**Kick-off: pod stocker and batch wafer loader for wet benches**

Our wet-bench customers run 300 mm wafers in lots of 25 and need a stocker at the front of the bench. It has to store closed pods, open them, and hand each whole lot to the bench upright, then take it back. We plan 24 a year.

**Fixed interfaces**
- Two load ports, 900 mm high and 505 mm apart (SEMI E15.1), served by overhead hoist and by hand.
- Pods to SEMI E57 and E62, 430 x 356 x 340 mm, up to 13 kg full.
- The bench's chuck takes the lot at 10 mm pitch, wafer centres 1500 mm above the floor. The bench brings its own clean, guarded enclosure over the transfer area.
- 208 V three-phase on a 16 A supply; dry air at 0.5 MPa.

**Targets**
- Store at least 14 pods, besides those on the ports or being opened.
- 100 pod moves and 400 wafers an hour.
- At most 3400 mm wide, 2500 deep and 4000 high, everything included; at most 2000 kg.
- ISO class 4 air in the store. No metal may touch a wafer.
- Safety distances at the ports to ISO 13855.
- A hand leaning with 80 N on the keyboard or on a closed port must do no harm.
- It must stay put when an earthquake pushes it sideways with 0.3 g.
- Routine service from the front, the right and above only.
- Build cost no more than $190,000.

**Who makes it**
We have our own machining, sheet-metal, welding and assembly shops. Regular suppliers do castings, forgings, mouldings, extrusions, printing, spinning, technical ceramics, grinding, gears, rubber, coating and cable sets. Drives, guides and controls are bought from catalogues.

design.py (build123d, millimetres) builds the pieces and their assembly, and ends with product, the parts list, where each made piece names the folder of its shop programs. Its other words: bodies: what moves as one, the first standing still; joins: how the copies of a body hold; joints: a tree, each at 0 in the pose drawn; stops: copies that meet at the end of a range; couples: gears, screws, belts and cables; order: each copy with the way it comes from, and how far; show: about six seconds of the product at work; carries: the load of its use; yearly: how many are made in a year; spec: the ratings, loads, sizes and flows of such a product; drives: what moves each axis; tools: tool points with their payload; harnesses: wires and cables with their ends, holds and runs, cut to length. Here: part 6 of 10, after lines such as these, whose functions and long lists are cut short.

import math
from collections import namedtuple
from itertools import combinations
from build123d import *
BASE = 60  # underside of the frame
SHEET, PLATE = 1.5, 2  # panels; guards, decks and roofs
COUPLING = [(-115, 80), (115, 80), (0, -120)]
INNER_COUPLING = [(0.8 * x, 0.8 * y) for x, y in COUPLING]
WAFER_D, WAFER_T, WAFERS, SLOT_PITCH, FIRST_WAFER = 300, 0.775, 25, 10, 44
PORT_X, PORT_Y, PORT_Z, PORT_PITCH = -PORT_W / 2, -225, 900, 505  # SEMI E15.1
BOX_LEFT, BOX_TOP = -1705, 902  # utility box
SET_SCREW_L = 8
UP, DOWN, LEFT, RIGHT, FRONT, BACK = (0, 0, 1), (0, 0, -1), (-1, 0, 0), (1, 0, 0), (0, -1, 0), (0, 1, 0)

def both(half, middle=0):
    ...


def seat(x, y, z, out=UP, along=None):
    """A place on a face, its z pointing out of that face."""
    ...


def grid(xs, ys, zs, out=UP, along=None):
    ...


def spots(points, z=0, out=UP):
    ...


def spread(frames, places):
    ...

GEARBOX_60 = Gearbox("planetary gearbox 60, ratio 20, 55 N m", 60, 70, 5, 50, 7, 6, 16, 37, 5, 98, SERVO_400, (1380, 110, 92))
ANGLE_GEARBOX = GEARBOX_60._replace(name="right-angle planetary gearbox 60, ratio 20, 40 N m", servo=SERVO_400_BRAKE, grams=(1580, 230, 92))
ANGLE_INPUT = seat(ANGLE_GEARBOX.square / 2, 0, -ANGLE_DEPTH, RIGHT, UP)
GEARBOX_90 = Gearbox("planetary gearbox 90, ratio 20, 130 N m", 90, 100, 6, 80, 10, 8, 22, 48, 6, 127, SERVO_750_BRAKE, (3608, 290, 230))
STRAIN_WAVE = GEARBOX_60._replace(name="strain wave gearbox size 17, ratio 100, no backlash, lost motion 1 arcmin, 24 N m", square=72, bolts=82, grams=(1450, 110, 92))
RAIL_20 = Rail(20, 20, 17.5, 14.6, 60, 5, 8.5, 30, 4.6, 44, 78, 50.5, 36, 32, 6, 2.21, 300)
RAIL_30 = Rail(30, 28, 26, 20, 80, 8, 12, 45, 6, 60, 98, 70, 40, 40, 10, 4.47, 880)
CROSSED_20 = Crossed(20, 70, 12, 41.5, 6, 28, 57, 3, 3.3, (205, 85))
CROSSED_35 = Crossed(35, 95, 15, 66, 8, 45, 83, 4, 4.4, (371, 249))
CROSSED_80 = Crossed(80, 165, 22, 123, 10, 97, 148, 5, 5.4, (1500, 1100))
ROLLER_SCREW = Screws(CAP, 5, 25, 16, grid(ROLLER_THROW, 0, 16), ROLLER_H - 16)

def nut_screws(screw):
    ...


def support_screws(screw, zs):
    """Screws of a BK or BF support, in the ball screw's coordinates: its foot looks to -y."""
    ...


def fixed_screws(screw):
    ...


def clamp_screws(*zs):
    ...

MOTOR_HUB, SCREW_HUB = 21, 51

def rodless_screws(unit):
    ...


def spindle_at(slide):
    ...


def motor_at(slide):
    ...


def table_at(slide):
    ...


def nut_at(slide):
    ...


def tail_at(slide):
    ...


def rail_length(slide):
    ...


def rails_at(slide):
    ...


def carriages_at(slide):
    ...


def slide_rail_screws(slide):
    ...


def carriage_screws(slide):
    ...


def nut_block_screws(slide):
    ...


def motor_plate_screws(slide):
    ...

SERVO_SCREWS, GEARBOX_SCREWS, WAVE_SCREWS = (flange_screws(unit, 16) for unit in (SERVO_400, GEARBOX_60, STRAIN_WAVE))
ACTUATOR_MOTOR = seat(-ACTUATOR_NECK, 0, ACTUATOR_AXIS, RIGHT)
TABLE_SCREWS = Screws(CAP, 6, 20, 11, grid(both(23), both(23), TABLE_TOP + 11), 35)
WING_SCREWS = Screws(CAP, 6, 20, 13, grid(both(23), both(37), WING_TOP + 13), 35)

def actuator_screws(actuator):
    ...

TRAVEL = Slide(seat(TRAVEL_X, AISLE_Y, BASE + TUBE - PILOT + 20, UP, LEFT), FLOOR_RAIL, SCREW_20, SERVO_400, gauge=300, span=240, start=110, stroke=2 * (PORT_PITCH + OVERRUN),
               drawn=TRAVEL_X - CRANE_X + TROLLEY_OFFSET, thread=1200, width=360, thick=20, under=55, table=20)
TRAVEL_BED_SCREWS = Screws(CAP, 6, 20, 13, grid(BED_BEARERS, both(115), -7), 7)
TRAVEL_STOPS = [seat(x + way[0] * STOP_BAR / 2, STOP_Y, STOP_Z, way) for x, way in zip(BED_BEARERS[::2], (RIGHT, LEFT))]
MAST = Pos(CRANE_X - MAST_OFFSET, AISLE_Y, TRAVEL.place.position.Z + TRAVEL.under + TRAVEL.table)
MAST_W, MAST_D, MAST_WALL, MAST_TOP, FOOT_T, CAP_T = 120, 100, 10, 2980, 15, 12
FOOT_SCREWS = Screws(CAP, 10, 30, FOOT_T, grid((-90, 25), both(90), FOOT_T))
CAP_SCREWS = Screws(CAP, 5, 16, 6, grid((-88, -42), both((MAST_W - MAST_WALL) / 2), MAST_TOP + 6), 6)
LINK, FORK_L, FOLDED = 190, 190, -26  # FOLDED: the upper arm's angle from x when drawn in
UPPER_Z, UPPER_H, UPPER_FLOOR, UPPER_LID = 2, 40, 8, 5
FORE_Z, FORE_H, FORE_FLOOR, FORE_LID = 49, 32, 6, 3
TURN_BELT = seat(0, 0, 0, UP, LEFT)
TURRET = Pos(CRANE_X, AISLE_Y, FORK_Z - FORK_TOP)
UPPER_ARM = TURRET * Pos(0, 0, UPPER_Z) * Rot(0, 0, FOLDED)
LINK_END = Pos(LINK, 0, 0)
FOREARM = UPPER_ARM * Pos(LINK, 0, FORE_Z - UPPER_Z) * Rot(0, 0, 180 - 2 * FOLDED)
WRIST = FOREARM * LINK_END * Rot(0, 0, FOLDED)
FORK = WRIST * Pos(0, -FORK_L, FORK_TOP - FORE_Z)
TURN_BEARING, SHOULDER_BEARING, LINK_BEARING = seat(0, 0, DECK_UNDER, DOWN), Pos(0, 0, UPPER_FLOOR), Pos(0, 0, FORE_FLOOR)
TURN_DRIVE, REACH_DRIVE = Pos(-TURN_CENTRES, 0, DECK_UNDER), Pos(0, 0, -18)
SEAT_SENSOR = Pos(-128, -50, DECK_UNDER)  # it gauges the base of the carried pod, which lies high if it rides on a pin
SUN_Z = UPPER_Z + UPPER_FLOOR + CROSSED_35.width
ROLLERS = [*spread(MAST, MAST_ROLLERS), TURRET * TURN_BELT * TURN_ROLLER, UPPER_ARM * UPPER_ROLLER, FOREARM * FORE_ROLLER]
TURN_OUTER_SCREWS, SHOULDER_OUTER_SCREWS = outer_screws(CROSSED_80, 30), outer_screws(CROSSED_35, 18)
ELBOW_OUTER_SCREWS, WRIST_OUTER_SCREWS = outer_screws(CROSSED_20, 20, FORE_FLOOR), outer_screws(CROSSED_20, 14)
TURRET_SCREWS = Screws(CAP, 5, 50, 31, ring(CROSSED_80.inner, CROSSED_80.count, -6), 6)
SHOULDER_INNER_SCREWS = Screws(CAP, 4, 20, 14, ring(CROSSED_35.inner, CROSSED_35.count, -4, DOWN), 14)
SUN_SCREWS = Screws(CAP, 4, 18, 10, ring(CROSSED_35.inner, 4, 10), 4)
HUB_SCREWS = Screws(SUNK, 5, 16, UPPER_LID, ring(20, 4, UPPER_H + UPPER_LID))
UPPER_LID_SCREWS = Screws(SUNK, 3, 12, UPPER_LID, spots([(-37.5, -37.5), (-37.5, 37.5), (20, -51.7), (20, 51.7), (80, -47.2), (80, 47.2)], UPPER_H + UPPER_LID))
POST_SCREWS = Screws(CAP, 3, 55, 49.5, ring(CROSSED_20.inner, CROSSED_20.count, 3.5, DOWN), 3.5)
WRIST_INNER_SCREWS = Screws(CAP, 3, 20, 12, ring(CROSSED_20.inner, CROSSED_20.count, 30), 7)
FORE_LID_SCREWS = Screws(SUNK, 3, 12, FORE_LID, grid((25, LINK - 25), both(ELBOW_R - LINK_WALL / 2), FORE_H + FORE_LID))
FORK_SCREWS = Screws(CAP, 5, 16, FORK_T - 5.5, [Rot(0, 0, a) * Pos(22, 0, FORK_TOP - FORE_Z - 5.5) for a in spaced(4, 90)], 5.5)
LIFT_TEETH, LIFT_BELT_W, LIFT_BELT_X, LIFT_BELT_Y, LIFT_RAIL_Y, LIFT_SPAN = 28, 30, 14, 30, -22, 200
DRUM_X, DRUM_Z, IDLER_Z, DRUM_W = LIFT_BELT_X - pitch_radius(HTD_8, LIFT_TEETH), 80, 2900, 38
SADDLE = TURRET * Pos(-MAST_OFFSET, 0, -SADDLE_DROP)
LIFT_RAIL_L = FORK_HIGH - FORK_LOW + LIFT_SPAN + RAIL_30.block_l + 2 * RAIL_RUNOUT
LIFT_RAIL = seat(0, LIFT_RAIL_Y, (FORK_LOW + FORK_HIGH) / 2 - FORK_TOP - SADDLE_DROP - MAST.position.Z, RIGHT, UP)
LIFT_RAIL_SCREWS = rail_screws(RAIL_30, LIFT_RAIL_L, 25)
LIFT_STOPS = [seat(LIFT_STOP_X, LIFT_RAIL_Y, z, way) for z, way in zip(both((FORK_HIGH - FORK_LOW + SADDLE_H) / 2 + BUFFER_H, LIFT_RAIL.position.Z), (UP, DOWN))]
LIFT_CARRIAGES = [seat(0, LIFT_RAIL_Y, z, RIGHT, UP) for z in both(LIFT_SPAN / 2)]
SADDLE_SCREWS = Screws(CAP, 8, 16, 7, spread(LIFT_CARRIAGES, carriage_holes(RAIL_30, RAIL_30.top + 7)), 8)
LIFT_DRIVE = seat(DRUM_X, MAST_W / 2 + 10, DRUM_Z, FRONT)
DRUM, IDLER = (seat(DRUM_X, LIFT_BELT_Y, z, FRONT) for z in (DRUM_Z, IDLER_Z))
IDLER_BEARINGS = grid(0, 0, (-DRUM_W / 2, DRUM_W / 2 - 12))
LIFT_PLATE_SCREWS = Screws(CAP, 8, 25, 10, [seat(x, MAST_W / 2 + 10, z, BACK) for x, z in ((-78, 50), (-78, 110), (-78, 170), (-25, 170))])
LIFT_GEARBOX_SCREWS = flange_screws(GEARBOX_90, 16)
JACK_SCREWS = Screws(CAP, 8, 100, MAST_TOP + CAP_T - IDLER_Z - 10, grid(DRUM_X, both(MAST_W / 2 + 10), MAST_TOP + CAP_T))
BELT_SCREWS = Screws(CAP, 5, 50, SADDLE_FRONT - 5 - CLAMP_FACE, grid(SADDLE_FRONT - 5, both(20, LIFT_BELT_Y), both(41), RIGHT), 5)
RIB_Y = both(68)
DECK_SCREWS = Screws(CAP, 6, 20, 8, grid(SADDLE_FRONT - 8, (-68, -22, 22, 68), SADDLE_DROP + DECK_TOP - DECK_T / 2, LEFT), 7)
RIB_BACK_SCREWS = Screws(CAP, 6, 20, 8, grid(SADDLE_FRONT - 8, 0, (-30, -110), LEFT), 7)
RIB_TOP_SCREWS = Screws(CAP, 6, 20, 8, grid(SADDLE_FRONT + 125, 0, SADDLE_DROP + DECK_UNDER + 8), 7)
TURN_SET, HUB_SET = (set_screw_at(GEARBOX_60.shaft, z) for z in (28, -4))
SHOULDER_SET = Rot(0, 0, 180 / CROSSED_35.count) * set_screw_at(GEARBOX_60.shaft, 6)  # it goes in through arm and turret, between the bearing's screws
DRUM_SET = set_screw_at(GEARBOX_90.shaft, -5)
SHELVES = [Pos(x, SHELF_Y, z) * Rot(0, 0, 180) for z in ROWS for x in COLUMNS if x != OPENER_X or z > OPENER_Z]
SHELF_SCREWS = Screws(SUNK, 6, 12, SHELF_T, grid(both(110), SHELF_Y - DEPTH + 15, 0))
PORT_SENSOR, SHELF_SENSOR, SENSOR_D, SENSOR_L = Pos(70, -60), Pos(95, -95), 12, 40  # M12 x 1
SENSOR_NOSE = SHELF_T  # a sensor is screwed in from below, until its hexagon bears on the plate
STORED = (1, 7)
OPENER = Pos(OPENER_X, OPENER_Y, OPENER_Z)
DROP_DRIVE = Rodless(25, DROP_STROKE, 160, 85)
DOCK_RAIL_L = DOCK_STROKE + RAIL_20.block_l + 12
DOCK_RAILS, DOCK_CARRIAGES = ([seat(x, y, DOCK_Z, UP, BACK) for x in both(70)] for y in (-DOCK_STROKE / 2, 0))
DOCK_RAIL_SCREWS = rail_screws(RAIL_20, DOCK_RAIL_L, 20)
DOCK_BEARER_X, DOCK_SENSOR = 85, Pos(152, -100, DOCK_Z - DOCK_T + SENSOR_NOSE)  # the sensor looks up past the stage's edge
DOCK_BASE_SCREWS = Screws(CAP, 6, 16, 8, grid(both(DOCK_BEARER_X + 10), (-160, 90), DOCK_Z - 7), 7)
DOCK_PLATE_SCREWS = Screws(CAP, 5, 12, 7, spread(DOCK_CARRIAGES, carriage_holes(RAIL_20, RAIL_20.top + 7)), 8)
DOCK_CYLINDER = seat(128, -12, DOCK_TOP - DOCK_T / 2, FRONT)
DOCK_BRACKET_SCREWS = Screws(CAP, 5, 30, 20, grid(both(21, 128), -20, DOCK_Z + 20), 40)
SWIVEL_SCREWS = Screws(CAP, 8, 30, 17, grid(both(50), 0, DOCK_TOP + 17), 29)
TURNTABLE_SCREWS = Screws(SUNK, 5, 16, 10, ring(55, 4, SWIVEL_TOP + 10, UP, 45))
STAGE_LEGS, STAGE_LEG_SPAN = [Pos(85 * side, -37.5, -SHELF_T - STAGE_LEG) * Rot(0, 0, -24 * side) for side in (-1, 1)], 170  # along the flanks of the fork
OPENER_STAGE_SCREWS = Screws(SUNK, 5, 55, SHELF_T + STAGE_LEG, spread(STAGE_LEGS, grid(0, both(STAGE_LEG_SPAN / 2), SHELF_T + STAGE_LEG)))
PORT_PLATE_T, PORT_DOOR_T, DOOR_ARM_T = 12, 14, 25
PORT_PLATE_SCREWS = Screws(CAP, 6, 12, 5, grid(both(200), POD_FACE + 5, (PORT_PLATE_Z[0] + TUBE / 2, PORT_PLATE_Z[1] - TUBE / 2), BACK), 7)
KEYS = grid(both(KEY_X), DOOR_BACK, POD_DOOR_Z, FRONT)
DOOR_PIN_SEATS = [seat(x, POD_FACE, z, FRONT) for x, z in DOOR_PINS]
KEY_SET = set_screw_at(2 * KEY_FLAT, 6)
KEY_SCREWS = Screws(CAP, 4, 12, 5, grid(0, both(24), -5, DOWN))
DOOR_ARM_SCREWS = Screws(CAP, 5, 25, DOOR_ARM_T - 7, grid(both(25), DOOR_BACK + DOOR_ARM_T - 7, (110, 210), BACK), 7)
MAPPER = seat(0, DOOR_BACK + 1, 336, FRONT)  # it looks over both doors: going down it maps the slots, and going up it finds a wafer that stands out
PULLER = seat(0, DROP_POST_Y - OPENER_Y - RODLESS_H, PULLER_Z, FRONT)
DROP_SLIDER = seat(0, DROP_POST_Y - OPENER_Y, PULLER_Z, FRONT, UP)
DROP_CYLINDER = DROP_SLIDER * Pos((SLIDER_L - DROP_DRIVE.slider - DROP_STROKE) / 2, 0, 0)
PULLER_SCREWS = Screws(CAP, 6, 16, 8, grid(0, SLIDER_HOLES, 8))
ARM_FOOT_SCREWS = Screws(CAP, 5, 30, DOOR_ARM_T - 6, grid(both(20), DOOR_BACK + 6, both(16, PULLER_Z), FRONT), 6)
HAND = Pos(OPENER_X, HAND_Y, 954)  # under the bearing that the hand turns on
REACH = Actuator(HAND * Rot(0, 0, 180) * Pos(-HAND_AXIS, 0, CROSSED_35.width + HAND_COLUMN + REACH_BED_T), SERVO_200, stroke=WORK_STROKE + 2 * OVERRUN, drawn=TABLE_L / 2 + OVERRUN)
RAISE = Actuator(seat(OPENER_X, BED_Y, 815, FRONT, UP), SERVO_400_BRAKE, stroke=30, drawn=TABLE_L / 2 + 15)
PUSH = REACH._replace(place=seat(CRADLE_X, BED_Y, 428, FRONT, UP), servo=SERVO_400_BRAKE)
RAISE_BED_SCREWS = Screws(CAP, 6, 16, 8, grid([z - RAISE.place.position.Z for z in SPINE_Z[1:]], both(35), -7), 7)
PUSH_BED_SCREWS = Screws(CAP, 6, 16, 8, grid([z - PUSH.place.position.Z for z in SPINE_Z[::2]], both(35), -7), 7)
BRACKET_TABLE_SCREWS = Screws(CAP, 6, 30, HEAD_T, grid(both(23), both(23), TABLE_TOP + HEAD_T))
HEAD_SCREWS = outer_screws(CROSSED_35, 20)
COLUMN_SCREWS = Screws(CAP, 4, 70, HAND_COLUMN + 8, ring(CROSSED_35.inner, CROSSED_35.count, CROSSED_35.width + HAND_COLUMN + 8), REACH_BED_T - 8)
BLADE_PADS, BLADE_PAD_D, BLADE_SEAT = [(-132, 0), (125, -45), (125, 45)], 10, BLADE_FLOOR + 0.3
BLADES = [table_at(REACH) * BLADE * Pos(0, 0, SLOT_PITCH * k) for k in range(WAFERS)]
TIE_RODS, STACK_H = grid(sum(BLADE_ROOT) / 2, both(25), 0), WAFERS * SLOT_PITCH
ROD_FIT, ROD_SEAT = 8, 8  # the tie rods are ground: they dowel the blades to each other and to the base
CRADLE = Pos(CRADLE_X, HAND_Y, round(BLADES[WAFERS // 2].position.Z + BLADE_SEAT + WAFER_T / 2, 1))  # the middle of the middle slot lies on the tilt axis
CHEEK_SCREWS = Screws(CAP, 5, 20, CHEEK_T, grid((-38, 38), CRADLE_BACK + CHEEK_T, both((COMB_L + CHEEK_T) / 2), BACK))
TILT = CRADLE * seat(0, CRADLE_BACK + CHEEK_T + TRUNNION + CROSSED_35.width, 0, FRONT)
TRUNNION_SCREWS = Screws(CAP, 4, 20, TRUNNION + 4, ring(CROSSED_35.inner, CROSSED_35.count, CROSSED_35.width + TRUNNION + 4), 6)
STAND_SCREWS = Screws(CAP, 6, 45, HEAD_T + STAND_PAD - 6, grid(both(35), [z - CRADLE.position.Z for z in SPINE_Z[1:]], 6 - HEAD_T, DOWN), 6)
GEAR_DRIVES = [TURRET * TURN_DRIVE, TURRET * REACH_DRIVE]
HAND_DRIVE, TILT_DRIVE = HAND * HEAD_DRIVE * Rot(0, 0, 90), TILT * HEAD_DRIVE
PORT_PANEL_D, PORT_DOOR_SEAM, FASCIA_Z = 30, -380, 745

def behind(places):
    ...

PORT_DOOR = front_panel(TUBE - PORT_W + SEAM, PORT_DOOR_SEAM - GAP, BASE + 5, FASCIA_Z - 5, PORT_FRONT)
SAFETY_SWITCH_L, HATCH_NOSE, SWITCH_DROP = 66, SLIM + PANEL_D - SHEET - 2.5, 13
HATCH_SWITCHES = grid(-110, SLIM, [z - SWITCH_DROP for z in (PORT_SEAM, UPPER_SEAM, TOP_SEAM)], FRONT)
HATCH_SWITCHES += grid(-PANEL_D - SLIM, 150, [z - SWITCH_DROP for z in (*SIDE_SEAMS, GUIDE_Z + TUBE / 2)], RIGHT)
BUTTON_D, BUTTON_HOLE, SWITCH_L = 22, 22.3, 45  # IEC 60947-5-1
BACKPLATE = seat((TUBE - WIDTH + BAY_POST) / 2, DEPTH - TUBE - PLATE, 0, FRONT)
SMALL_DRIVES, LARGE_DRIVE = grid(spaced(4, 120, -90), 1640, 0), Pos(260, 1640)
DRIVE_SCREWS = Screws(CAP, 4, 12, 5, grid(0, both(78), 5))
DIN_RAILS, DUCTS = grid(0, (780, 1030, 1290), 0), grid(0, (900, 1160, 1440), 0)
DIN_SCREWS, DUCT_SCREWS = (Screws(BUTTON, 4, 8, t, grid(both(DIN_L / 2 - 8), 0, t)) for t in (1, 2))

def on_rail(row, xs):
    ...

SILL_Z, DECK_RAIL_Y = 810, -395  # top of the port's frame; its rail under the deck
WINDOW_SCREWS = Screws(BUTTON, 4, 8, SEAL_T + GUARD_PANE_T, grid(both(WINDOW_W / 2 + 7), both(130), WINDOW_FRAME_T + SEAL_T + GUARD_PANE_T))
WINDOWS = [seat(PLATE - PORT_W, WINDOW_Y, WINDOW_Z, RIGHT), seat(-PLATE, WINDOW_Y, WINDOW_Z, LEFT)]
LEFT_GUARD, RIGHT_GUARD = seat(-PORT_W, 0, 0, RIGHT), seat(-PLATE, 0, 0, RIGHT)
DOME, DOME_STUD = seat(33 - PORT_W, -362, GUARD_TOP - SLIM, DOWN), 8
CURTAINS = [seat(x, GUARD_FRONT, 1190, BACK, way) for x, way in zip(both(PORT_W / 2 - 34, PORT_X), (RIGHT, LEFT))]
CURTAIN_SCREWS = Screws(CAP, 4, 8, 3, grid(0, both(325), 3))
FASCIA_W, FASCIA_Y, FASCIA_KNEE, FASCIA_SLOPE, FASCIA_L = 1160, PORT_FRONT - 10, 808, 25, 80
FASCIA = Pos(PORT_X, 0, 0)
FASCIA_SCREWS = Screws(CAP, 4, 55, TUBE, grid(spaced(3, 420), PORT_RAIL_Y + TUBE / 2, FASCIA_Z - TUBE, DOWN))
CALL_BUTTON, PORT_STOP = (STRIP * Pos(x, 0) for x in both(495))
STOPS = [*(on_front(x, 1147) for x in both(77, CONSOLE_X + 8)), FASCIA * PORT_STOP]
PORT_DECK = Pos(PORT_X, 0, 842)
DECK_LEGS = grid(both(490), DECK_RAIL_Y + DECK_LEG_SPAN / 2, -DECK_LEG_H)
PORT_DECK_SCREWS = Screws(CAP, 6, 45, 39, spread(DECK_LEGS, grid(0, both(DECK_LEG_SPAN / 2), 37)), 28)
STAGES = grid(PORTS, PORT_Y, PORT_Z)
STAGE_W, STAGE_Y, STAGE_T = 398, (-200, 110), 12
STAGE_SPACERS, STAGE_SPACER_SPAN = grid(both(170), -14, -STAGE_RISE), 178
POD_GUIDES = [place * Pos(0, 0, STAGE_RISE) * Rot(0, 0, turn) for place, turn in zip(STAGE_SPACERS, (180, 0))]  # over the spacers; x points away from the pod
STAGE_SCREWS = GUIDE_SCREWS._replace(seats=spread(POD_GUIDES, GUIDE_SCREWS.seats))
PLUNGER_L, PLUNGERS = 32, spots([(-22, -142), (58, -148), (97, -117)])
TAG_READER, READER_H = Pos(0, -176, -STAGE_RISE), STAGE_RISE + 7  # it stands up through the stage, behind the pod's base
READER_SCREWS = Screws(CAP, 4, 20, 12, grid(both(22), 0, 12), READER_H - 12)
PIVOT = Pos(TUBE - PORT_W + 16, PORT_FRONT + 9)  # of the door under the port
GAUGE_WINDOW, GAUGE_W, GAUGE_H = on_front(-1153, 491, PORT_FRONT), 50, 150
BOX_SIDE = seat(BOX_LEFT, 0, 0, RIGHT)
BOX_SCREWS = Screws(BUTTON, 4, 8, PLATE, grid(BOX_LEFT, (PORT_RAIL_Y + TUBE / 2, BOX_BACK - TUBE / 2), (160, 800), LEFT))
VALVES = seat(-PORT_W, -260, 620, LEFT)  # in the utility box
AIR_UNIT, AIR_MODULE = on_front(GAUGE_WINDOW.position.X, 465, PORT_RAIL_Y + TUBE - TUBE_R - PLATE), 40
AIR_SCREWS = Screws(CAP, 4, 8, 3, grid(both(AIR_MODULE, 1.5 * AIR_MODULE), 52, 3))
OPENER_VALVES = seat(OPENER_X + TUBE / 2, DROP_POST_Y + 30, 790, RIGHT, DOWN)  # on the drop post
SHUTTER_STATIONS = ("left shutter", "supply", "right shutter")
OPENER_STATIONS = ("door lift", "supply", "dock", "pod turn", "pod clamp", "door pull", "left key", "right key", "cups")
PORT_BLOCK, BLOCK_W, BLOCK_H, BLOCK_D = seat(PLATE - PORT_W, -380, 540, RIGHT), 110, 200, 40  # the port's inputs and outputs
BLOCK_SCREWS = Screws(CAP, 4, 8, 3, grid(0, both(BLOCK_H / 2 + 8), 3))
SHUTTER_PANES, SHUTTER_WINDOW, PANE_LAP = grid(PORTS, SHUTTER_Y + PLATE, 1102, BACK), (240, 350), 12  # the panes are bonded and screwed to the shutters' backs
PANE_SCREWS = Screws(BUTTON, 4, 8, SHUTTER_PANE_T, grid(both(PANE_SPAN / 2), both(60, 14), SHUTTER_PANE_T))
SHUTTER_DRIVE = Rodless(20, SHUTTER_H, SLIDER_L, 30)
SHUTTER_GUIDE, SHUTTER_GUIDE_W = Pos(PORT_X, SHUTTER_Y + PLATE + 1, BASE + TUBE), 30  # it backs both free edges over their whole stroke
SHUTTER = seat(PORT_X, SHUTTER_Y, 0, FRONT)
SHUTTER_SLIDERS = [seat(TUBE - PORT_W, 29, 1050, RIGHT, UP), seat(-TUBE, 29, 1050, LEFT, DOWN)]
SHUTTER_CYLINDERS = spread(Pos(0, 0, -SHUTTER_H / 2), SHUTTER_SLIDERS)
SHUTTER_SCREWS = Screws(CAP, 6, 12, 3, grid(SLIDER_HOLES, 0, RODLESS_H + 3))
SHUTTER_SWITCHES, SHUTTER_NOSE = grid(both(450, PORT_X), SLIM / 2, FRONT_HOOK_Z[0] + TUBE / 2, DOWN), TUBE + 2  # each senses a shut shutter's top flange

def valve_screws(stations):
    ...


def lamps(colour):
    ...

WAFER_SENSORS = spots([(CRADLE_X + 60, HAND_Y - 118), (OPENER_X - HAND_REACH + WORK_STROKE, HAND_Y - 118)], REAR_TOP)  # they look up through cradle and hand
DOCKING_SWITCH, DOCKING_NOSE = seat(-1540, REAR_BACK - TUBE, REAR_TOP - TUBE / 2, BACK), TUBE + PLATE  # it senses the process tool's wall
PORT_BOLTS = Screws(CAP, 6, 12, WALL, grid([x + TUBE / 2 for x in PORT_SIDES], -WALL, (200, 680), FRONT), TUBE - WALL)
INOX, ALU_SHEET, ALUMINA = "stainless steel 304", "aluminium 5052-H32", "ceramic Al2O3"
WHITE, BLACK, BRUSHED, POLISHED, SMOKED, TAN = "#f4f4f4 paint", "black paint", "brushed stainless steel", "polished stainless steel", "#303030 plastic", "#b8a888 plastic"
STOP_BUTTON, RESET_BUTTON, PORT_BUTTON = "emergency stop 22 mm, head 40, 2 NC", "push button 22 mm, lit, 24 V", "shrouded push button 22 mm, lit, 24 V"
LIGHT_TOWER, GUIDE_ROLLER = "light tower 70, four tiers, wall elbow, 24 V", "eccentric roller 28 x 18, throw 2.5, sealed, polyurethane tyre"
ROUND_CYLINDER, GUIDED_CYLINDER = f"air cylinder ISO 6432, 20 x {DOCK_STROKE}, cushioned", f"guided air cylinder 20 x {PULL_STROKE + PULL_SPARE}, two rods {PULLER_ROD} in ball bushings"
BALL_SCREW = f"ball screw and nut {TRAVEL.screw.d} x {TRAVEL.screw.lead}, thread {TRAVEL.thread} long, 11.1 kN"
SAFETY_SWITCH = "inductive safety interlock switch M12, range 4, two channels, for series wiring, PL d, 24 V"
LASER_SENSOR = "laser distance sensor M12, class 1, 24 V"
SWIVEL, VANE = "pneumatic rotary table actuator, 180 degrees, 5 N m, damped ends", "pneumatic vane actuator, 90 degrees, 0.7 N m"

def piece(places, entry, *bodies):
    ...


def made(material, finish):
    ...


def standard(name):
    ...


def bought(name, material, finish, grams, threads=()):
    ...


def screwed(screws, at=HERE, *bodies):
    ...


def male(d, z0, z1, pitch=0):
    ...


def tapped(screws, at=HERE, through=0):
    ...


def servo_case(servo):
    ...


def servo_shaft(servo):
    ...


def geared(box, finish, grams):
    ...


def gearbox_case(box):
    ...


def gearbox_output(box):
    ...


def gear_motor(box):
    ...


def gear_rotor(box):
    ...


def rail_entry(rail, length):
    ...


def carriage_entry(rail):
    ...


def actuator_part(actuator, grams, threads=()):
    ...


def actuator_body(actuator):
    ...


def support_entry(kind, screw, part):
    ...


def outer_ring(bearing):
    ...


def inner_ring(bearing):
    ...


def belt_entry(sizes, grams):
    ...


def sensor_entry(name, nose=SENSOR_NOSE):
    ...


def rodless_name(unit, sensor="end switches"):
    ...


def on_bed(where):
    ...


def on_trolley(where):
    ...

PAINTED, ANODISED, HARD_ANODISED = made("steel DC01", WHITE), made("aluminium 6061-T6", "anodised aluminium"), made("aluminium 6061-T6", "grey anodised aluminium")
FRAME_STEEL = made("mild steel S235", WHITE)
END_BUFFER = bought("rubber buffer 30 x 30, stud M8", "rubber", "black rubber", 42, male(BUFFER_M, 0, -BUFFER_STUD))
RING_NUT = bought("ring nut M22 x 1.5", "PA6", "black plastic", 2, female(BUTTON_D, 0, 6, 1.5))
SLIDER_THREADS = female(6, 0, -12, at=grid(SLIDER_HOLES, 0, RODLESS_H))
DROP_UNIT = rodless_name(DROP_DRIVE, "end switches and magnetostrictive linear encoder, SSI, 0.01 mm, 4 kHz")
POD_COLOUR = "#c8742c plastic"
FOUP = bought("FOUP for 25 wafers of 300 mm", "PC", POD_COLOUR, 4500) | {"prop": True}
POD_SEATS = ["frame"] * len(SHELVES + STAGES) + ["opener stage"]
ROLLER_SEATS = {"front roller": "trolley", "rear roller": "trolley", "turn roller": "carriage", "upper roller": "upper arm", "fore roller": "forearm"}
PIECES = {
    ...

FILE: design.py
    "Servo drive screw": screwed(DRIVE_SCREWS, spread(BACKPLATE, [*SMALL_DRIVES, LARGE_DRIVE])),
    "DIN rail": piece(spread(BACKPLATE, DIN_RAILS), bought("top-hat rail EN 60715 35 x 7.5, 620 long", "steel", "zinc steel", 215)),
    "DIN rail screw": screwed(DIN_SCREWS, spread(BACKPLATE, DIN_RAILS)),
    "Duct": piece(spread(BACKPLATE, DUCTS), bought("slotted wiring duct 40 x 60, 620 long", "PVC", "grey plastic", 240)),
    "Duct screw": screwed(DUCT_SCREWS, spread(BACKPLATE, DUCTS)),
    "Terminal strip": piece(spread(BACKPLATE, on_rail(0, -130)), bought("rail terminal blocks 2.5 mm2, strip of 40", "PA6", "grey plastic", 320)),
    "Main breaker": piece(spread(BACKPLATE, on_rail(1, -250)), bought("lockable circuit breaker 3-pole C16 400 V", "PA6", "light grey plastic", 330)),
    "Branch breaker": piece(spread(BACKPLATE, on_rail(1, both(25, -150))), bought("circuit breaker 2-pole C6 400 V", "PA6", "light grey plastic", 220)),
    "Contactor": piece(spread(BACKPLATE, on_rail(1, both(37.5, -25))), bought("rail-mounted safety contactor with mirror contact, 3 x 25 A, 24 V coil", "PA6", "dark grey plastic", 254)),
    "Power supply": piece(spread(BACKPLATE, on_rail(1, 200)), bought("rail power supply 24 V 20 A 480 W, two outputs fused 4 A and 10 A", "aluminium", "aluminium", 1039)),
    "Controller": piece(spread(BACKPLATE, on_rail(2, -220)), bought("rail-mounted motion controller, 16 axes, 24 V", "PC", "dark grey plastic", 520)),
    "Signal module": piece(spread(BACKPLATE, on_rail(2, both(37.5, 222))), bought("rail-mounted signal block, 16 inputs, 16 outputs, 24 V", "PC", "dark grey plastic", 310)),
    "Safety relay": piece(spread(BACKPLATE, on_rail(2, both(25, -75))), bought("rail-mounted two-channel safety relay with muting inputs, instant (15 ms) and delayed outputs, 24 V", "PC", "yellow plastic", 200)),
    "Network switch": piece(spread(BACKPLATE, on_rail(2, 50)), bought("rail-mounted Ethernet switch, 5 ports, PoE, 24 V", "aluminium", "dark grey plastic", 290)),
    # Load port
    "Left guard": piece(LEFT_GUARD, PAINTED),
    "Right guard": piece(RIGHT_GUARD, PAINTED),
    "Window frame": piece(WINDOWS, FRAME_STEEL),
    "Window seal": piece(WINDOWS, made("rubber EPDM", "black rubber")),
    "Guard pane": piece(WINDOWS, made("PC ESD", "clear")),
    "Window screw": screwed(WINDOW_SCREWS, WINDOWS),
    "Dome": piece(DOME, bought("port camera, dome 58, 24 V", "ABS", "#e6e6e6 plastic", 110, male(6, 0, -DOME_STUD))),
    "Light curtain": piece(CURTAINS, bought("slim light curtain bar, 14 mm resolution, 600 high, type 4, 10 ms, 24 V", "aluminium", "#d8d8d8 paint", 320)),
    "Curtain screw": screwed(CURTAIN_SCREWS, CURTAINS),
    "Fascia": piece(FASCIA, made(INOX, POLISHED)),
    "Fascia end": piece(grid(both((FASCIA_W - SHEET) / 2, PORT_X), 0, 0, RIGHT), made(INOX, POLISHED)),
    "Fascia screw": screwed(FASCIA_SCREWS, FASCIA),
    "Yellow lamp": piece(lamps("Yellow"), bought("snap-in indicator lamp 12 mm, LED, 24 V, yellow", "PC", "#e0d020 plastic", 4)),
    "Green lamp": piece(lamps("Green"), bought("snap-in indicator lamp 12 mm, LED, 24 V, green", "PC", "#28a030 plastic", 4)),
    "Orange lamp": piece(lamps("Orange"), bought("snap-in indicator lamp 12 mm, LED, 24 V, orange", "PC", "#f07830 plastic", 4)),
    "Red lamp": piece(lamps("Red"), bought("snap-in indicator lamp 12 mm, LED, 24 V, red", "PC", "#c82830 plastic", 4)),
    "Call button": piece(FASCIA * CALL_BUTTON, bought(PORT_BUTTON, "aluminium", "chrome", 70, male(BUTTON_D, 0, -16, 1.5))),
    "Call cap": piece(FASCIA * CALL_BUTTON * Pos(0, 0, 34), bought(PORT_BUTTON, "PC", "#2080e8 plastic", 3)),
    "Fascia nut": piece(behind([FASCIA * CALL_BUTTON, STOPS[2]]), RING_NUT),
    "Port pan": piece(Pos(PORT_X, 0, SILL_Z), made(INOX, BRUSHED)),
    "Deck leg": piece(spread(PORT_DECK, DECK_LEGS), ANODISED),
    "Port deck": piece(PORT_DECK, ANODISED),
    "Port deck screw": screwed(PORT_DECK_SCREWS, PORT_DECK),
    "Stage spacer": piece(spread(STAGES, STAGE_SPACERS), ANODISED),
    "Port stage": piece(STAGES, ANODISED),
    "Pod guide": piece(spread(STAGES, POD_GUIDES), HARD_ANODISED),
    "Stage screw": screwed(STAGE_SCREWS, STAGES),
    "Seat plunger": piece(spread(STAGES, PLUNGERS), bought("plunger switch M8, 9 mm travel, 24 V", "stainless steel", "chrome", 12, male(8, 0, -PLUNGER_L))),
    "Tag reader": piece(spread(STAGES, TAG_READER), bought("RFID read head 134 kHz, 24 V", "PBT", "black plastic", 45)),
    "Reader screw": screwed(READER_SCREWS, spread(STAGES, TAG_READER)),
    "Service door": piece(PORT_DOOR.place, PAINTED, "service door"),
    "Gauge pane": piece(GAUGE_WINDOW * seat(0, 0, -SHEET, DOWN), made("PC ESD", SMOKED), "service door"),
    "Pivot plate": piece(spread(PIVOT, grid(0, 0, (BASE, FASCIA_Z - 4))), FRAME_STEEL),
    "Pivot pin": piece([PIVOT * seat(0, 0, BASE), PIVOT * seat(0, 0, FASCIA_Z, DOWN)], standard("ISO2338 5x12")),
    "Pivot washer": piece(PIVOT * Pos(0, 0, BASE + 4), standard("NYLON M5")),
    "Box lid": piece(Pos(0, 0, BOX_TOP - PLATE), PAINTED),
    "Box side": piece(BOX_SIDE, PAINTED),
    "Box screw": screwed(BOX_SCREWS),
    "Air panel": piece(AIR_UNIT, FRAME_STEEL),
    "Air unit": piece(AIR_UNIT, bought("air service unit G1/4, 800 L/min: lockable shut-off and exhaust valve, filter regulator, two-channel safety dump and soft-start valve 24 V, "
                                       "pressure switch, gauge, bracket", "aluminium", "light grey paint", 1150)),
    "Air unit screw": screwed(AIR_SCREWS, AIR_UNIT),
    "Valve island": piece(VALVES, bought("IO-Link manifold with two 5/3 exhaust-centre solenoid valves, meter-out flow controls and inputs, G1/8, 24 V DC", "aluminium", "aluminium", 620)),
    "Valve screw": screwed(valve_screws(SHUTTER_STATIONS), VALVES),
    "Port block": piece(PORT_BLOCK, bought("Ethernet field block, 32 signals, IO-Link, video and safety feed-through, 24 V", "PBT", "dark grey plastic", 640)),
    "Port block screw": screwed(BLOCK_SCREWS, PORT_BLOCK),
    "Port bolt": screwed(PORT_BOLTS),
    "Left shutter": piece(SHUTTER, made(INOX, POLISHED), "left shutter"),
    "Right shutter": piece(SHUTTER, made(INOX, POLISHED), "right shutter"),
    "Shutter pane": piece(SHUTTER_PANES, made("PC ESD", SMOKED), "left shutter", "right shutter"),
    "Pane screw": screwed(PANE_SCREWS, SHUTTER_PANES, "left shutter", "right shutter"),
    "Shutter guide": piece(SHUTTER_GUIDE, FRAME_STEEL),
    "Shutter bracket": piece(SHUTTER_SLIDERS, made(INOX, BRUSHED), "left shutter", "right shutter"),
    "Shutter screw": screwed(SHUTTER_SCREWS, SHUTTER_SLIDERS, "left shutter", "right shutter"),
    "Shutter cylinder": piece(SHUTTER_CYLINDERS, bought(rodless_name(SHUTTER_DRIVE), "aluminium", "aluminium", 1500)),
    "Shutter slider": piece(SHUTTER_SLIDERS, bought(rodless_name(SHUTTER_DRIVE), "aluminium", "aluminium", 450, SLIDER_THREADS), "left shutter", "right shutter"),
    "Shutter cylinder screw": screwed(rodless_screws(SHUTTER_DRIVE), SHUTTER_CYLINDERS),
    # Shelves
    "Shelf": piece(SHELVES, made(INOX, POLISHED)),
    "Shelf screw": screwed(SHELF_SCREWS, SHELVES),
    "Coupling pin": piece(spread([*SHELVES, *STAGES, OPENER], spots(COUPLING)) + spread(FORK, spots(INNER_COUPLING)), made("stainless steel 316", POLISHED), *POD_SEATS, "fork"),
    "Pod seat sensor": piece(TURRET * SEAT_SENSOR * Pos(0, 0, SENSOR_NOSE), sensor_entry(LASER_SENSOR), "carriage"),
    "Wafer sensor": piece(spread(WAFER_SENSORS, Pos(0, 0, SENSOR_NOSE)), sensor_entry(LASER_SENSOR)),
    "Wafer mapper": piece(OPENER * MAPPER, sensor_entry("reflective laser wafer mapping sensor M12 with distance output, class 1, 24 V", DOOR_ARM_T - 1), "port door"),
    "Hatch switch": piece(spread(HATCH_SWITCHES, Pos(0, 0, HATCH_NOSE)), sensor_entry(SAFETY_SWITCH, HATCH_NOSE)),
    "Shutter switch": piece(spread(SHUTTER_SWITCHES, Pos(0, 0, SHUTTER_NOSE)), sensor_entry(SAFETY_SWITCH, SHUTTER_NOSE)),
    "Docking switch": piece(DOCKING_SWITCH * Pos(0, 0, DOCKING_NOSE), sensor_entry(SAFETY_SWITCH, DOCKING_NOSE)),
    "Presence sensor": piece([*spread(STAGES, PORT_SENSOR * Pos(0, 0, SENSOR_NOSE - STAGE_T)), OPENER * DOCK_SENSOR, *spread(SHELVES, SHELF_SENSOR)],
                             bought("diffuse photoelectric sensor M12, PNP 24 V", "stainless steel", "steel", 20, male(SENSOR_D, 0, -SENSOR_NOSE, 1))),
    "Stored pod": piece([SHELVES[k - 1] for k in STORED], FOUP),
    "Carried pod": piece(FORK, FOUP, "fork"),
    "Docked pod": piece(OPENER, bought("FOUP shell", "PC", POD_COLOUR, 3800) | {"prop": True}, "opener stage"),
    "Pod door": piece(OPENER, bought("FOUP door", "PC", POD_COLOUR, 700) | {"prop": True}, "port door"),
    # Travel
    "Travel bed": piece(TRAVEL.place, ANODISED),
    "Travel bed screw": screwed(TRAVEL_BED_SCREWS, TRAVEL.place),
    "Travel rail": piece(on_bed(rails_at), rail_entry(TRAVEL.rail, rail_length(TRAVEL))),
    "Travel rail screw": screwed(slide_rail_screws(TRAVEL), on_bed(rails_at)),
    "Travel buffer": piece(spread(TRAVEL.place, TRAVEL_STOPS), END_BUFFER),
    "Ball screw": piece(on_bed(spindle_at), bought(BALL_SCREW, "hardened steel", "steel", 2850), "travel screw"),
    "Ball nut": piece(on_trolley(nut_at), bought(BALL_SCREW, "hardened steel", "steel", TRAVEL.screw.grams[0]), "trolley"),
    "Ball nut screw": screwed(nut_screws(TRAVEL.screw), on_trolley(nut_at), "trolley"),
    "Nut block": piece(table_at(TRAVEL), ANODISED, "trolley"),
    "Nut block screw": screwed(nut_block_screws(TRAVEL), table_at(TRAVEL), "trolley"),
    "Fixed support": piece(on_bed(spindle_at), support_entry("BK", TRAVEL.screw, 1)),
    "Fixed bearing": piece(on_bed(spindle_at), support_entry("BK", TRAVEL.screw, 2), "travel screw"),
    "Fixed support screw": screwed(fixed_screws(TRAVEL.screw), on_bed(spindle_at)),
    "Free support": piece(on_bed(tail_at), support_entry("BF", TRAVEL.screw, 3)),
    "Free bearing": piece(on_bed(tail_at), support_entry("BF", TRAVEL.screw, 4), "travel screw"),
    "Free support screw": screwed(support_screws(TRAVEL.screw, 5), on_bed(tail_at)),
    "Coupling": piece(on_bed(motor_at), bought("bellows coupling 40, clamping hubs 14 and 12", "aluminium and stainless steel", "aluminium", 110, tapped(clamp_screws(MOTOR_HUB, SCREW_HUB))), "travel screw"),
    "Coupling screw": screwed(clamp_screws(MOTOR_HUB, SCREW_HUB), on_bed(motor_at), "travel screw"),
    "Travel motor plate": piece(on_bed(motor_at), ANODISED),
    "Travel plate screw": screwed(motor_plate_screws(TRAVEL), TRAVEL.place),
    "Travel servo": piece(spread(on_bed(motor_at), Rot(0, 0, 90)), servo_case(TRAVEL.servo)),
    "Travel servo shaft": piece(on_bed(motor_at), servo_shaft(TRAVEL.servo), "travel screw"),
    "Travel servo screw": screwed(SERVO_SCREWS, on_bed(motor_at)),
    "Travel carriage": piece(on_trolley(carriages_at), carriage_entry(TRAVEL.rail), "trolley"),
    "Trolley": piece(table_at(TRAVEL), ANODISED, "trolley"),
    "Trolley screw": screwed(carriage_screws(TRAVEL), on_trolley(carriages_at), "trolley"),
    # Wafer axes: hand lift, hand reach and pusher
    "Raise bed": piece(RAISE.place, ANODISED),
    "Raise bed screw": screwed(RAISE_BED_SCREWS, RAISE.place),
    "Raise actuator": piece(RAISE.place, actuator_body(RAISE)),
    "Raise spindle": piece(RAISE.place * ACTUATOR_MOTOR, actuator_part(RAISE, 350 + 1.2 * RAISE.stroke, tapped(clamp_screws(MOTOR_HUB))), "raise spindle"),
    "Raise hub screw": screwed(clamp_screws(MOTOR_HUB), RAISE.place * ACTUATOR_MOTOR, "raise spindle"),
    "Raise table": piece(table_at(RAISE), actuator_part(RAISE, 800, tapped(TABLE_SCREWS)), "hand lift"),
    "Raise actuator screw": screwed(actuator_screws(RAISE), RAISE.place),
    "Raise servo": piece(RAISE.place * ACTUATOR_MOTOR * Rot(0, 0, -90), servo_case(RAISE.servo)),
    "Raise servo shaft": piece(RAISE.place * ACTUATOR_MOTOR, servo_shaft(RAISE.servo), "raise spindle"),
    "Raise servo screw": screwed(SERVO_SCREWS, RAISE.place * ACTUATOR_MOTOR),
    "Raise table screw": screwed(BRACKET_TABLE_SCREWS, table_at(RAISE), "hand lift"),

    "Reach bed": piece(REACH.place, ANODISED, "hand slide"),
    "Reach actuator": piece(REACH.place, actuator_body(REACH), "hand slide"),
    "Reach spindle": piece(REACH.place * ACTUATOR_MOTOR, actuator_part(REACH, 350 + 1.2 * REACH.stroke, tapped(clamp_screws(MOTOR_HUB))), "reach spindle"),
    "Reach hub screw": screwed(clamp_screws(MOTOR_HUB), REACH.place * ACTUATOR_MOTOR, "reach spindle"),
    "Reach table": piece(table_at(REACH), actuator_part(REACH, 900, tapped(WING_SCREWS, through=8)), "hand"),
    "Reach actuator screw": screwed(actuator_screws(REACH), REACH.place, "hand slide"),
    "Reach servo": piece(REACH.place * ACTUATOR_MOTOR, servo_case(REACH.servo), "hand slide"),
    "Reach servo shaft": piece(REACH.place * ACTUATOR_MOTOR, servo_shaft(REACH.servo), "reach spindle"),
    "Reach servo screw": screwed(SERVO_SCREWS, REACH.place * ACTUATOR_MOTOR, "hand slide"),
    "Reach table screw": screwed(WING_SCREWS, table_at(REACH), "hand"),
    "Push bed": piece(PUSH.place, ANODISED),
    "Push bed screw": screwed(PUSH_BED_SCREWS, PUSH.place),
    "Push actuator": piece(PUSH.place, actuator_body(PUSH)),
    "Push spindle": piece(PUSH.place * ACTUATOR_MOTOR, actuator_part(PUSH, 350 + 1.2 * PUSH.stroke, tapped(clamp_screws(MOTOR_HUB))), "push spindle"),
    "Push hub screw": screwed(clamp_screws(MOTOR_HUB), PUSH.place * ACTUATOR_MOTOR, "push spindle"),
    "Push table": piece(table_at(PUSH), actuator_part(PUSH, 900, tapped(WING_SCREWS, through=8)), "pusher"),
    "Push actuator screw": screwed(actuator_screws(PUSH), PUSH.place),
    "Push servo": piece(PUSH.place * ACTUATOR_MOTOR * Rot(0, 0, -90), servo_case(PUSH.servo)),
    "Push servo shaft": piece(PUSH.place * ACTUATOR_MOTOR, servo_shaft(PUSH.servo), "push spindle"),
    "Push servo screw": screwed(SERVO_SCREWS, PUSH.place * ACTUATOR_MOTOR),
    "Push table screw": screwed(WING_SCREWS, table_at(PUSH), "pusher"),
    # Gear motors: crane turn, crane reach, hand turn, tilt
    "Axis gearbox": piece(GEAR_DRIVES, gearbox_case(GEARBOX_60), "carriage", "turret"),
    "Axis output": piece(GEAR_DRIVES, gearbox_output(GEARBOX_60), "turn pulley", "upper arm"),
    "Axis motor": piece(spread(GEAR_DRIVES, Pos(0, 0, -GEARBOX_60.length) * Rot(0, 0, 180)), gear_motor(GEARBOX_60), "carriage", "turret"),
    "Axis rotor": piece(GEAR_DRIVES, gear_rotor(GEARBOX_60), "turn rotor", "reach rotor"),
    "Axis gearbox screw": screwed(GEARBOX_SCREWS, GEAR_DRIVES, "carriage", "turret"),
    "Hand gearbox": piece(HAND_DRIVE, geared(STRAIN_WAVE, BLACK, STRAIN_WAVE.grams[0] + STRAIN_WAVE.servo.grams[0]), "hand lift"),
    "Hand output": piece(HAND_DRIVE, gearbox_output(STRAIN_WAVE), "hand slide"),
    "Hand rotor": piece(HAND_DRIVE, gear_rotor(STRAIN_WAVE), "hand turn rotor"),
    "Hand gearbox screw": screwed(WAVE_SCREWS, HAND_DRIVE, "hand lift"),
    "Tilt gearbox": piece(TILT_DRIVE, gearbox_case(ANGLE_GEARBOX)),
    "Tilt output": piece(TILT_DRIVE, gearbox_output(ANGLE_GEARBOX), "cradle"),
    "Tilt motor": piece(TILT_DRIVE * ANGLE_INPUT * Pos(0, 0, -ANGLE_GEARBOX.length), gear_motor(ANGLE_GEARBOX)),
    "Tilt rotor": piece(TILT_DRIVE * ANGLE_INPUT, gear_rotor(ANGLE_GEARBOX), "tilt rotor"),
    "Tilt gearbox screw": screwed(GEARBOX_SCREWS, TILT_DRIVE),
    "Set screw": piece([GEAR_DRIVES[0] * TURN_SET, TURRET * SHOULDER_SET, HAND * Rot(0, 0, 90) * HUB_SET, TILT * HUB_SET, MAST * DRUM * DRUM_SET, *spread(spread(OPENER, KEYS), KEY_SET)], standard(f"ISO4026 M4x{SET_SCREW_L}"), "turn pulley", "upper arm", "hand slide", "cradle", "lift pulley", "left key", "right key"),
    # Mast and lift
    "Mast foot": piece(MAST, ANODISED, "trolley"),
    "Mast": piece(MAST, ANODISED, "trolley"),
    "Mast foot screw": screwed(FOOT_SCREWS, MAST, "trolley"),
    "Mast cap": piece(MAST * Pos(0, 0, MAST_TOP), ANODISED, "trolley"),
    "Mast cap screw": screwed(CAP_SCREWS, MAST, "trolley"),
    "Roller eccentric": piece(ROLLERS, bought(GUIDE_ROLLER, "steel", "steel", 33), *ROLLER_SEATS.values()),
    "Guide roller": piece(ROLLERS, bought(GUIDE_ROLLER, "steel and polyurethane", "#d8b060 plastic", 35), *ROLLER_SEATS),
    "Roller screw": screwed(ROLLER_SCREW, ROLLERS, *ROLLER_SEATS.values()),
    "Lift rail": piece(MAST * LIFT_RAIL, rail_entry(RAIL_30, LIFT_RAIL_L), "trolley"),
    "Lift rail screw": screwed(LIFT_RAIL_SCREWS, MAST * LIFT_RAIL, "trolley"),
    "Lift carriage": piece(spread(SADDLE, LIFT_CARRIAGES), carriage_entry(RAIL_30), "carriage"),
    "Lift buffer": piece(spread(MAST, LIFT_STOPS), END_BUFFER, "trolley"),
    "Lift motor plate": piece(MAST * LIFT_DRIVE, ANODISED, "trolley"),
    "Lift plate screw": screwed(LIFT_PLATE_SCREWS, MAST, "trolley"),
    "Lift gearbox": piece(MAST * LIFT_DRIVE, gearbox_case(GEARBOX_90), "trolley"),
    "Lift output": piece(MAST * LIFT_DRIVE, gearbox_output(GEARBOX_90), "lift pulley"),
    "Lift motor": piece(spread(MAST * LIFT_DRIVE, Pos(0, 0, -GEARBOX_90.length)), gear_motor(GEARBOX_90), "trolley"),
    "Lift rotor": piece(MAST * LIFT_DRIVE, gear_rotor(GEARBOX_90), "lift rotor"),
    "Lift gearbox screw": screwed(LIFT_GEARBOX_SCREWS, MAST * LIFT_DRIVE, "trolley"),
    "Lift pulley": piece(MAST * DRUM, HARD_ANODISED, "lift pulley"),
    "Lift idler": piece(MAST * IDLER, HARD_ANODISED, "lift idler"),
    "Idler outer ring": piece(spread(MAST * IDLER, IDLER_BEARINGS), standard("BEARING 6004"), "lift idler"),
    "Idler inner ring": piece(spread(MAST * IDLER, IDLER_BEARINGS), standard("BEARING 6004"), "trolley"),
    "Idler axle": piece(MAST * seat(DRUM_X, 0, IDLER_Z, FRONT), made(INOX, "steel"), "trolley"),
    "Idler sleeve": piece(MAST * IDLER * Pos(0, 0, DRUM_W / 2), made(INOX, "steel"), "trolley"),
    "Jack screw": screwed(JACK_SCREWS, MAST, "trolley"),
    "Lift belt": piece(MAST * seat(DRUM_X, LIFT_BELT_Y + LIFT_BELT_W / 2, DRUM_Z, FRONT, UP), belt_entry("8 mm, 30 wide, steel cords, open, 5864 long", 1150), "trolley"),
    "Belt anchor": piece(SADDLE, ANODISED, "carriage"),
    "Belt clamp": piece(SADDLE, ANODISED, "carriage"),
    "Belt clamp screw": screwed(BELT_SCREWS, SADDLE, "carriage"),
    "Saddle": piece(SADDLE, ANODISED, "carriage"),
    "Saddle screw": screwed(SADDLE_SCREWS, SADDLE, "carriage"),
    "Carriage deck": piece(TURRET, ANODISED, "carriage"),
    "Carriage deck screw": screwed(DECK_SCREWS, SADDLE, "carriage"),
    "Carriage rib": piece(spread(SADDLE, grid(0, RIB_Y, 0)), ANODISED, "carriage"),
    "Rib back screw": screwed(RIB_BACK_SCREWS, spread(SADDLE, grid(0, RIB_Y, 0)), "carriage"),
    "Rib top screw": screwed(RIB_TOP_SCREWS, spread(SADDLE, grid(0, RIB_Y, 0)), "carriage"),
    # Arm
    "Turn outer ring": piece(TURRET * TURN_BEARING, outer_ring(CROSSED_80), "carriage"),
    "Turn inner ring": piece(TURRET * TURN_BEARING, inner_ring(CROSSED_80), "turret"),
    "Turn bearing screw": screwed(TURN_OUTER_SCREWS, TURRET * TURN_BEARING, "carriage"),
    "Turret": piece(TURRET, HARD_ANODISED, "turret"),
    "Turret screw": screwed(TURRET_SCREWS, TURRET, "turret"),
    "Turn pulley": piece(TURRET * TURN_DRIVE, HARD_ANODISED, "turn pulley"),
    "Turn belt": piece(TURRET * TURN_BELT * Pos(0, 0, -17), belt_entry("5 mm, 15 wide, aramid cords, endless, 630 long", 32), "carriage"),
    "Shoulder outer ring": piece(UPPER_ARM * SHOULDER_BEARING, outer_ring(CROSSED_35), "upper arm"),
    "Shoulder inner ring": piece(TURRET * Pos(0, 0, UPPER_Z) * SHOULDER_BEARING, inner_ring(CROSSED_35), "turret"),
    "Shoulder outer screw": screwed(SHOULDER_OUTER_SCREWS, UPPER_ARM * SHOULDER_BEARING, "upper arm"),
    "Shoulder inner screw": screwed(SHOULDER_INNER_SCREWS, TURRET, "turret"),
    "Sun pulley": piece(TURRET * Pos(0, 0, SUN_Z), HARD_ANODISED, "turret"),
    "Sun pulley screw": screwed(SUN_SCREWS, TURRET * Pos(0, 0, SUN_Z), "turret"),
    "Upper arm": piece(UPPER_ARM, ANODISED, "upper arm"),
    "Upper arm lid": piece(UPPER_ARM, ANODISED, "upper arm"),
    "Upper lid screw": screwed(UPPER_LID_SCREWS, UPPER_ARM, "upper arm"),
    "Shoulder hub": piece(TURRET, made(INOX, "steel"), "upper arm"),
    "Hub screw": screwed(HUB_SCREWS, UPPER_ARM, "upper arm"),
    "Upper belt": piece(UPPER_ARM * Pos(0, 0, 26), belt_entry("5 mm, 9 wide, aramid cords, endless, 615 long", 20), "upper arm"),
    "Elbow post": piece(UPPER_ARM * LINK_END, made(INOX, "steel"), "upper arm"),
    "Elbow post screw": screwed(POST_SCREWS, UPPER_ARM * LINK_END, "upper arm"),
    "Elbow inner ring": piece(UPPER_ARM * Pos(LINK, 0, FORE_Z - UPPER_Z) * LINK_BEARING, inner_ring(CROSSED_20), "upper arm"),
    "Elbow outer ring": piece(FOREARM * LINK_BEARING, outer_ring(CROSSED_20), "forearm"),
    "Elbow screw": screwed(ELBOW_OUTER_SCREWS, FOREARM * LINK_BEARING, "forearm"),
    "Elbow pulley": piece(FOREARM, HARD_ANODISED, "forearm"),
    "Post pulley": piece(FOREARM * LINK_BEARING * Pos(0, 0, CROSSED_20.width), made(INOX, "steel"), "upper arm"),
    "Forearm": piece(FOREARM, ANODISED, "forearm"),
    "Forearm lid": piece(FOREARM, ANODISED, "forearm"),
    "Forearm lid screw": screwed(FORE_LID_SCREWS, FOREARM, "forearm"),
    "Fore belt": piece(FOREARM * Pos(0, 0, 21), belt_entry("5 mm, 9 wide, aramid cords, endless, 535 long", 17), "forearm"),
    "Wrist outer ring": piece(FOREARM * LINK_END * LINK_BEARING, outer_ring(CROSSED_20), "forearm"),
    "Wrist inner ring": piece(WRIST * LINK_BEARING, inner_ring(CROSSED_20), "fork"),
    "Wrist outer screw": screwed(WRIST_OUTER_SCREWS, FOREARM * LINK_END * LINK_BEARING, "forearm"),
    "Wrist inner screw": screwed(WRIST_INNER_SCREWS, WRIST, "fork"),
    "Wrist pulley": piece(WRIST, HARD_ANODISED, "fork"),
    "Fork": piece(FORK, HARD_ANODISED, "fork"),
    "Fork screw": screwed(FORK_SCREWS, WRIST, "fork"),
    # Opener
    "Dock base": piece(OPENER, ANODISED),
    "Dock base screw": screwed(DOCK_BASE_SCREWS, OPENER),
    "Dock rail": piece(spread(OPENER, DOCK_RAILS), rail_entry(RAIL_20, DOCK_RAIL_L)),
    "Dock rail screw": screwed(DOCK_RAIL_SCREWS, spread(OPENER, DOCK_RAILS)),
    "Dock carriage": piece(spread(OPENER, DOCK_CARRIAGES), carriage_entry(RAIL_20), "dock"),
    "Dock plate": piece(OPENER, ANODISED, "dock"),
    "Dock plate screw": screwed(DOCK_PLATE_SCREWS, OPENER, "dock"),
    "Dock bracket": piece(OPENER * DOCK_CYLINDER, ANODISED),
    "Dock bracket screw": screwed(DOCK_BRACKET_SCREWS, OPENER),
    "Dock cylinder": piece(OPENER * DOCK_CYLINDER, bought(ROUND_CYLINDER, "stainless steel", "steel", 172, male(22, 0, 20, 1.5))),
    "Dock rod": piece(OPENER * DOCK_CYLINDER, bought(ROUND_CYLINDER, "stainless steel", "chrome", 85, male(8, 24, 44)), "dock"),
    "Swivel body": piece(OPENER, bought(SWIVEL, "aluminium", "aluminium", 1500), "dock"),
    "Swivel table": piece(OPENER, bought(SWIVEL, "aluminium", "aluminium", 400, tapped(TURNTABLE_SCREWS)), "opener stage"),
    "Swivel screw": screwed(SWIVEL_SCREWS, OPENER, "dock"),
    "Turntable": piece(OPENER, ANODISED, "opener stage"),
    "Turntable screw": screwed(TURNTABLE_SCREWS, OPENER, "opener stage"),
    "Stage leg": piece(spread(OPENER, STAGE_LEGS), ANODISED, "opener stage"),
    "Opener stage": piece(OPENER, made(INOX, POLISHED), "opener stage"),
    "Opener stage screw": screwed(OPENER_STAGE_SCREWS, OPENER, "opener stage"),
    "Port plate": piece(OPENER, ANODISED),
    "Port plate screw": screwed(PORT_PLATE_SCREWS, OPENER),
    "Port door": piece(OPENER, ANODISED, "port door"),
    "Door pin": piece(spread(OPENER, DOOR_PIN_SEATS), made("stainless steel 316", POLISHED), "port door"),
    "Suction cup": piece(spread(OPENER, DOOR_PIN_SEATS), bought("ring suction cup 26 x 18, conductive", "rubber NBR", "black rubber", 1), "port door"),
    "Latch key": piece(spread(OPENER, KEYS), made("stainless steel 316", POLISHED), "left key", "right key"),
    "Key actuator": piece(spread(OPENER, KEYS), bought(VANE, "aluminium", "aluminium", 90), "port door"),
    "Key shaft": piece(spread(OPENER, KEYS), bought(VANE, "stainless steel", "steel", 8), "left key", "right key"),
    "Key actuator screw": screwed(KEY_SCREWS, spread(OPENER, KEYS), "port door"),
    "Door arm": piece(OPENER, ANODISED, "port door"),
    "Door arm screw": screwed(DOOR_ARM_SCREWS, OPENER, "port door"),
    "Arm foot screw": screwed(ARM_FOOT_SCREWS, OPENER, "port door"),
    "Puller body": piece(OPENER * PULLER, bought(GUIDED_CYLINDER, "aluminium", "aluminium", 620), "door lift"),
    "Puller plate": piece(OPENER * PULLER, bought(GUIDED_CYLINDER, "steel", "steel", 330, tapped(ARM_FOOT_SCREWS, PULLER.inverse())), "port door"),
    "Puller screw": screwed(PULLER_SCREWS, OPENER * PULLER, "door lift"),
    "Drop cylinder": piece(OPENER * DROP_CYLINDER, bought(DROP_UNIT, "aluminium", "aluminium", 2400)),
    "Drop slider": piece(OPENER * DROP_SLIDER, bought(DROP_UNIT, "aluminium", "aluminium", 750, SLIDER_THREADS), "door lift"),
    "Drop scale": piece(OPENER * DROP_CYLINDER, bought(DROP_UNIT, "aluminium", BLACK, 220)),
    "Drop cylinder screw": screwed(rodless_screws(DROP_DRIVE), OPENER * DROP_CYLINDER),
    "Opener island": piece(OPENER_VALVES, bought("IO-Link manifold with seven 5/3 exhaust-centre solenoid valves, meter-out flow controls, vacuum ejector, inputs and SSI latch, G1/8, 24 V DC",
                                                 "aluminium", "aluminium", 1750)),
    "Opener island screw": screwed(valve_screws(OPENER_STATIONS), OPENER_VALVES),
    # Batch hand, cradle and pusher
    "Hand bracket": piece(HAND, ANODISED, "hand lift"),
    "Head outer ring": piece([HAND, TILT], outer_ring(CROSSED_35), "hand lift", "frame"),
    "Head inner ring": piece([HAND, TILT], inner_ring(CROSSED_35), "hand slide", "cradle"),
    "Head screw": screwed(HEAD_SCREWS, [HAND, TILT], "hand lift", "frame"),
    "Hand column": piece(HAND * Rot(0, 0, 90), made(INOX, "steel"), "hand slide"),
    "Column screw": screwed(COLUMN_SCREWS, HAND, "hand slide"),
    "Hand base": piece(table_at(REACH), ANODISED, "hand"),
    "Blade": piece(BLADES, made(ALUMINA, "#f1ead8 plastic"), "hand"),
    "Blade cap": piece(BLADES[0] * Pos(0, 0, STACK_H), ANODISED, "hand"),
    "Tie rod": piece(spread(BLADES[0], TIE_RODS), bought("precision shaft 8 g6, stainless, both ends stepped to M6, hexagon socket", "stainless steel", "steel", 108,
                                                         male(6, -ROD_SEAT, -ROD_SEAT - 12) + male(6, STACK_H - 1, STACK_H + 14)), "hand"),
    "Tie nut": piece(spread(BLADES[0] * Pos(0, 0, STACK_H + 6), TIE_RODS), standard("ISO4032 M6"), "hand"),
    "Wafer": piece(spread(BLADES[::WAFERS - 1], Pos(0, 0, BLADE_SEAT)), bought("silicon wafer 300", "silicon", "#59607a chrome", 128) | {"prop": True}, "hand"),  # the first and the last of a lot
    "Tilt stand": piece(TILT, ANODISED),
    "Stand screw": screwed(STAND_SCREWS, TILT),
    "Trunnion": piece(TILT, made(INOX, "steel"), "cradle"),
    "Trunnion screw": screwed(TRUNNION_SCREWS, TILT, "cradle"),
    "Cradle back": piece(CRADLE, ANODISED, "cradle"),
    "Upper cheek": piece(CRADLE, ANODISED, "cradle"),
    "Lower cheek": piece(CRADLE, ANODISED, "cradle"),
    "Cheek screw": screwed(CHEEK_SCREWS, CRADLE, "cradle"),
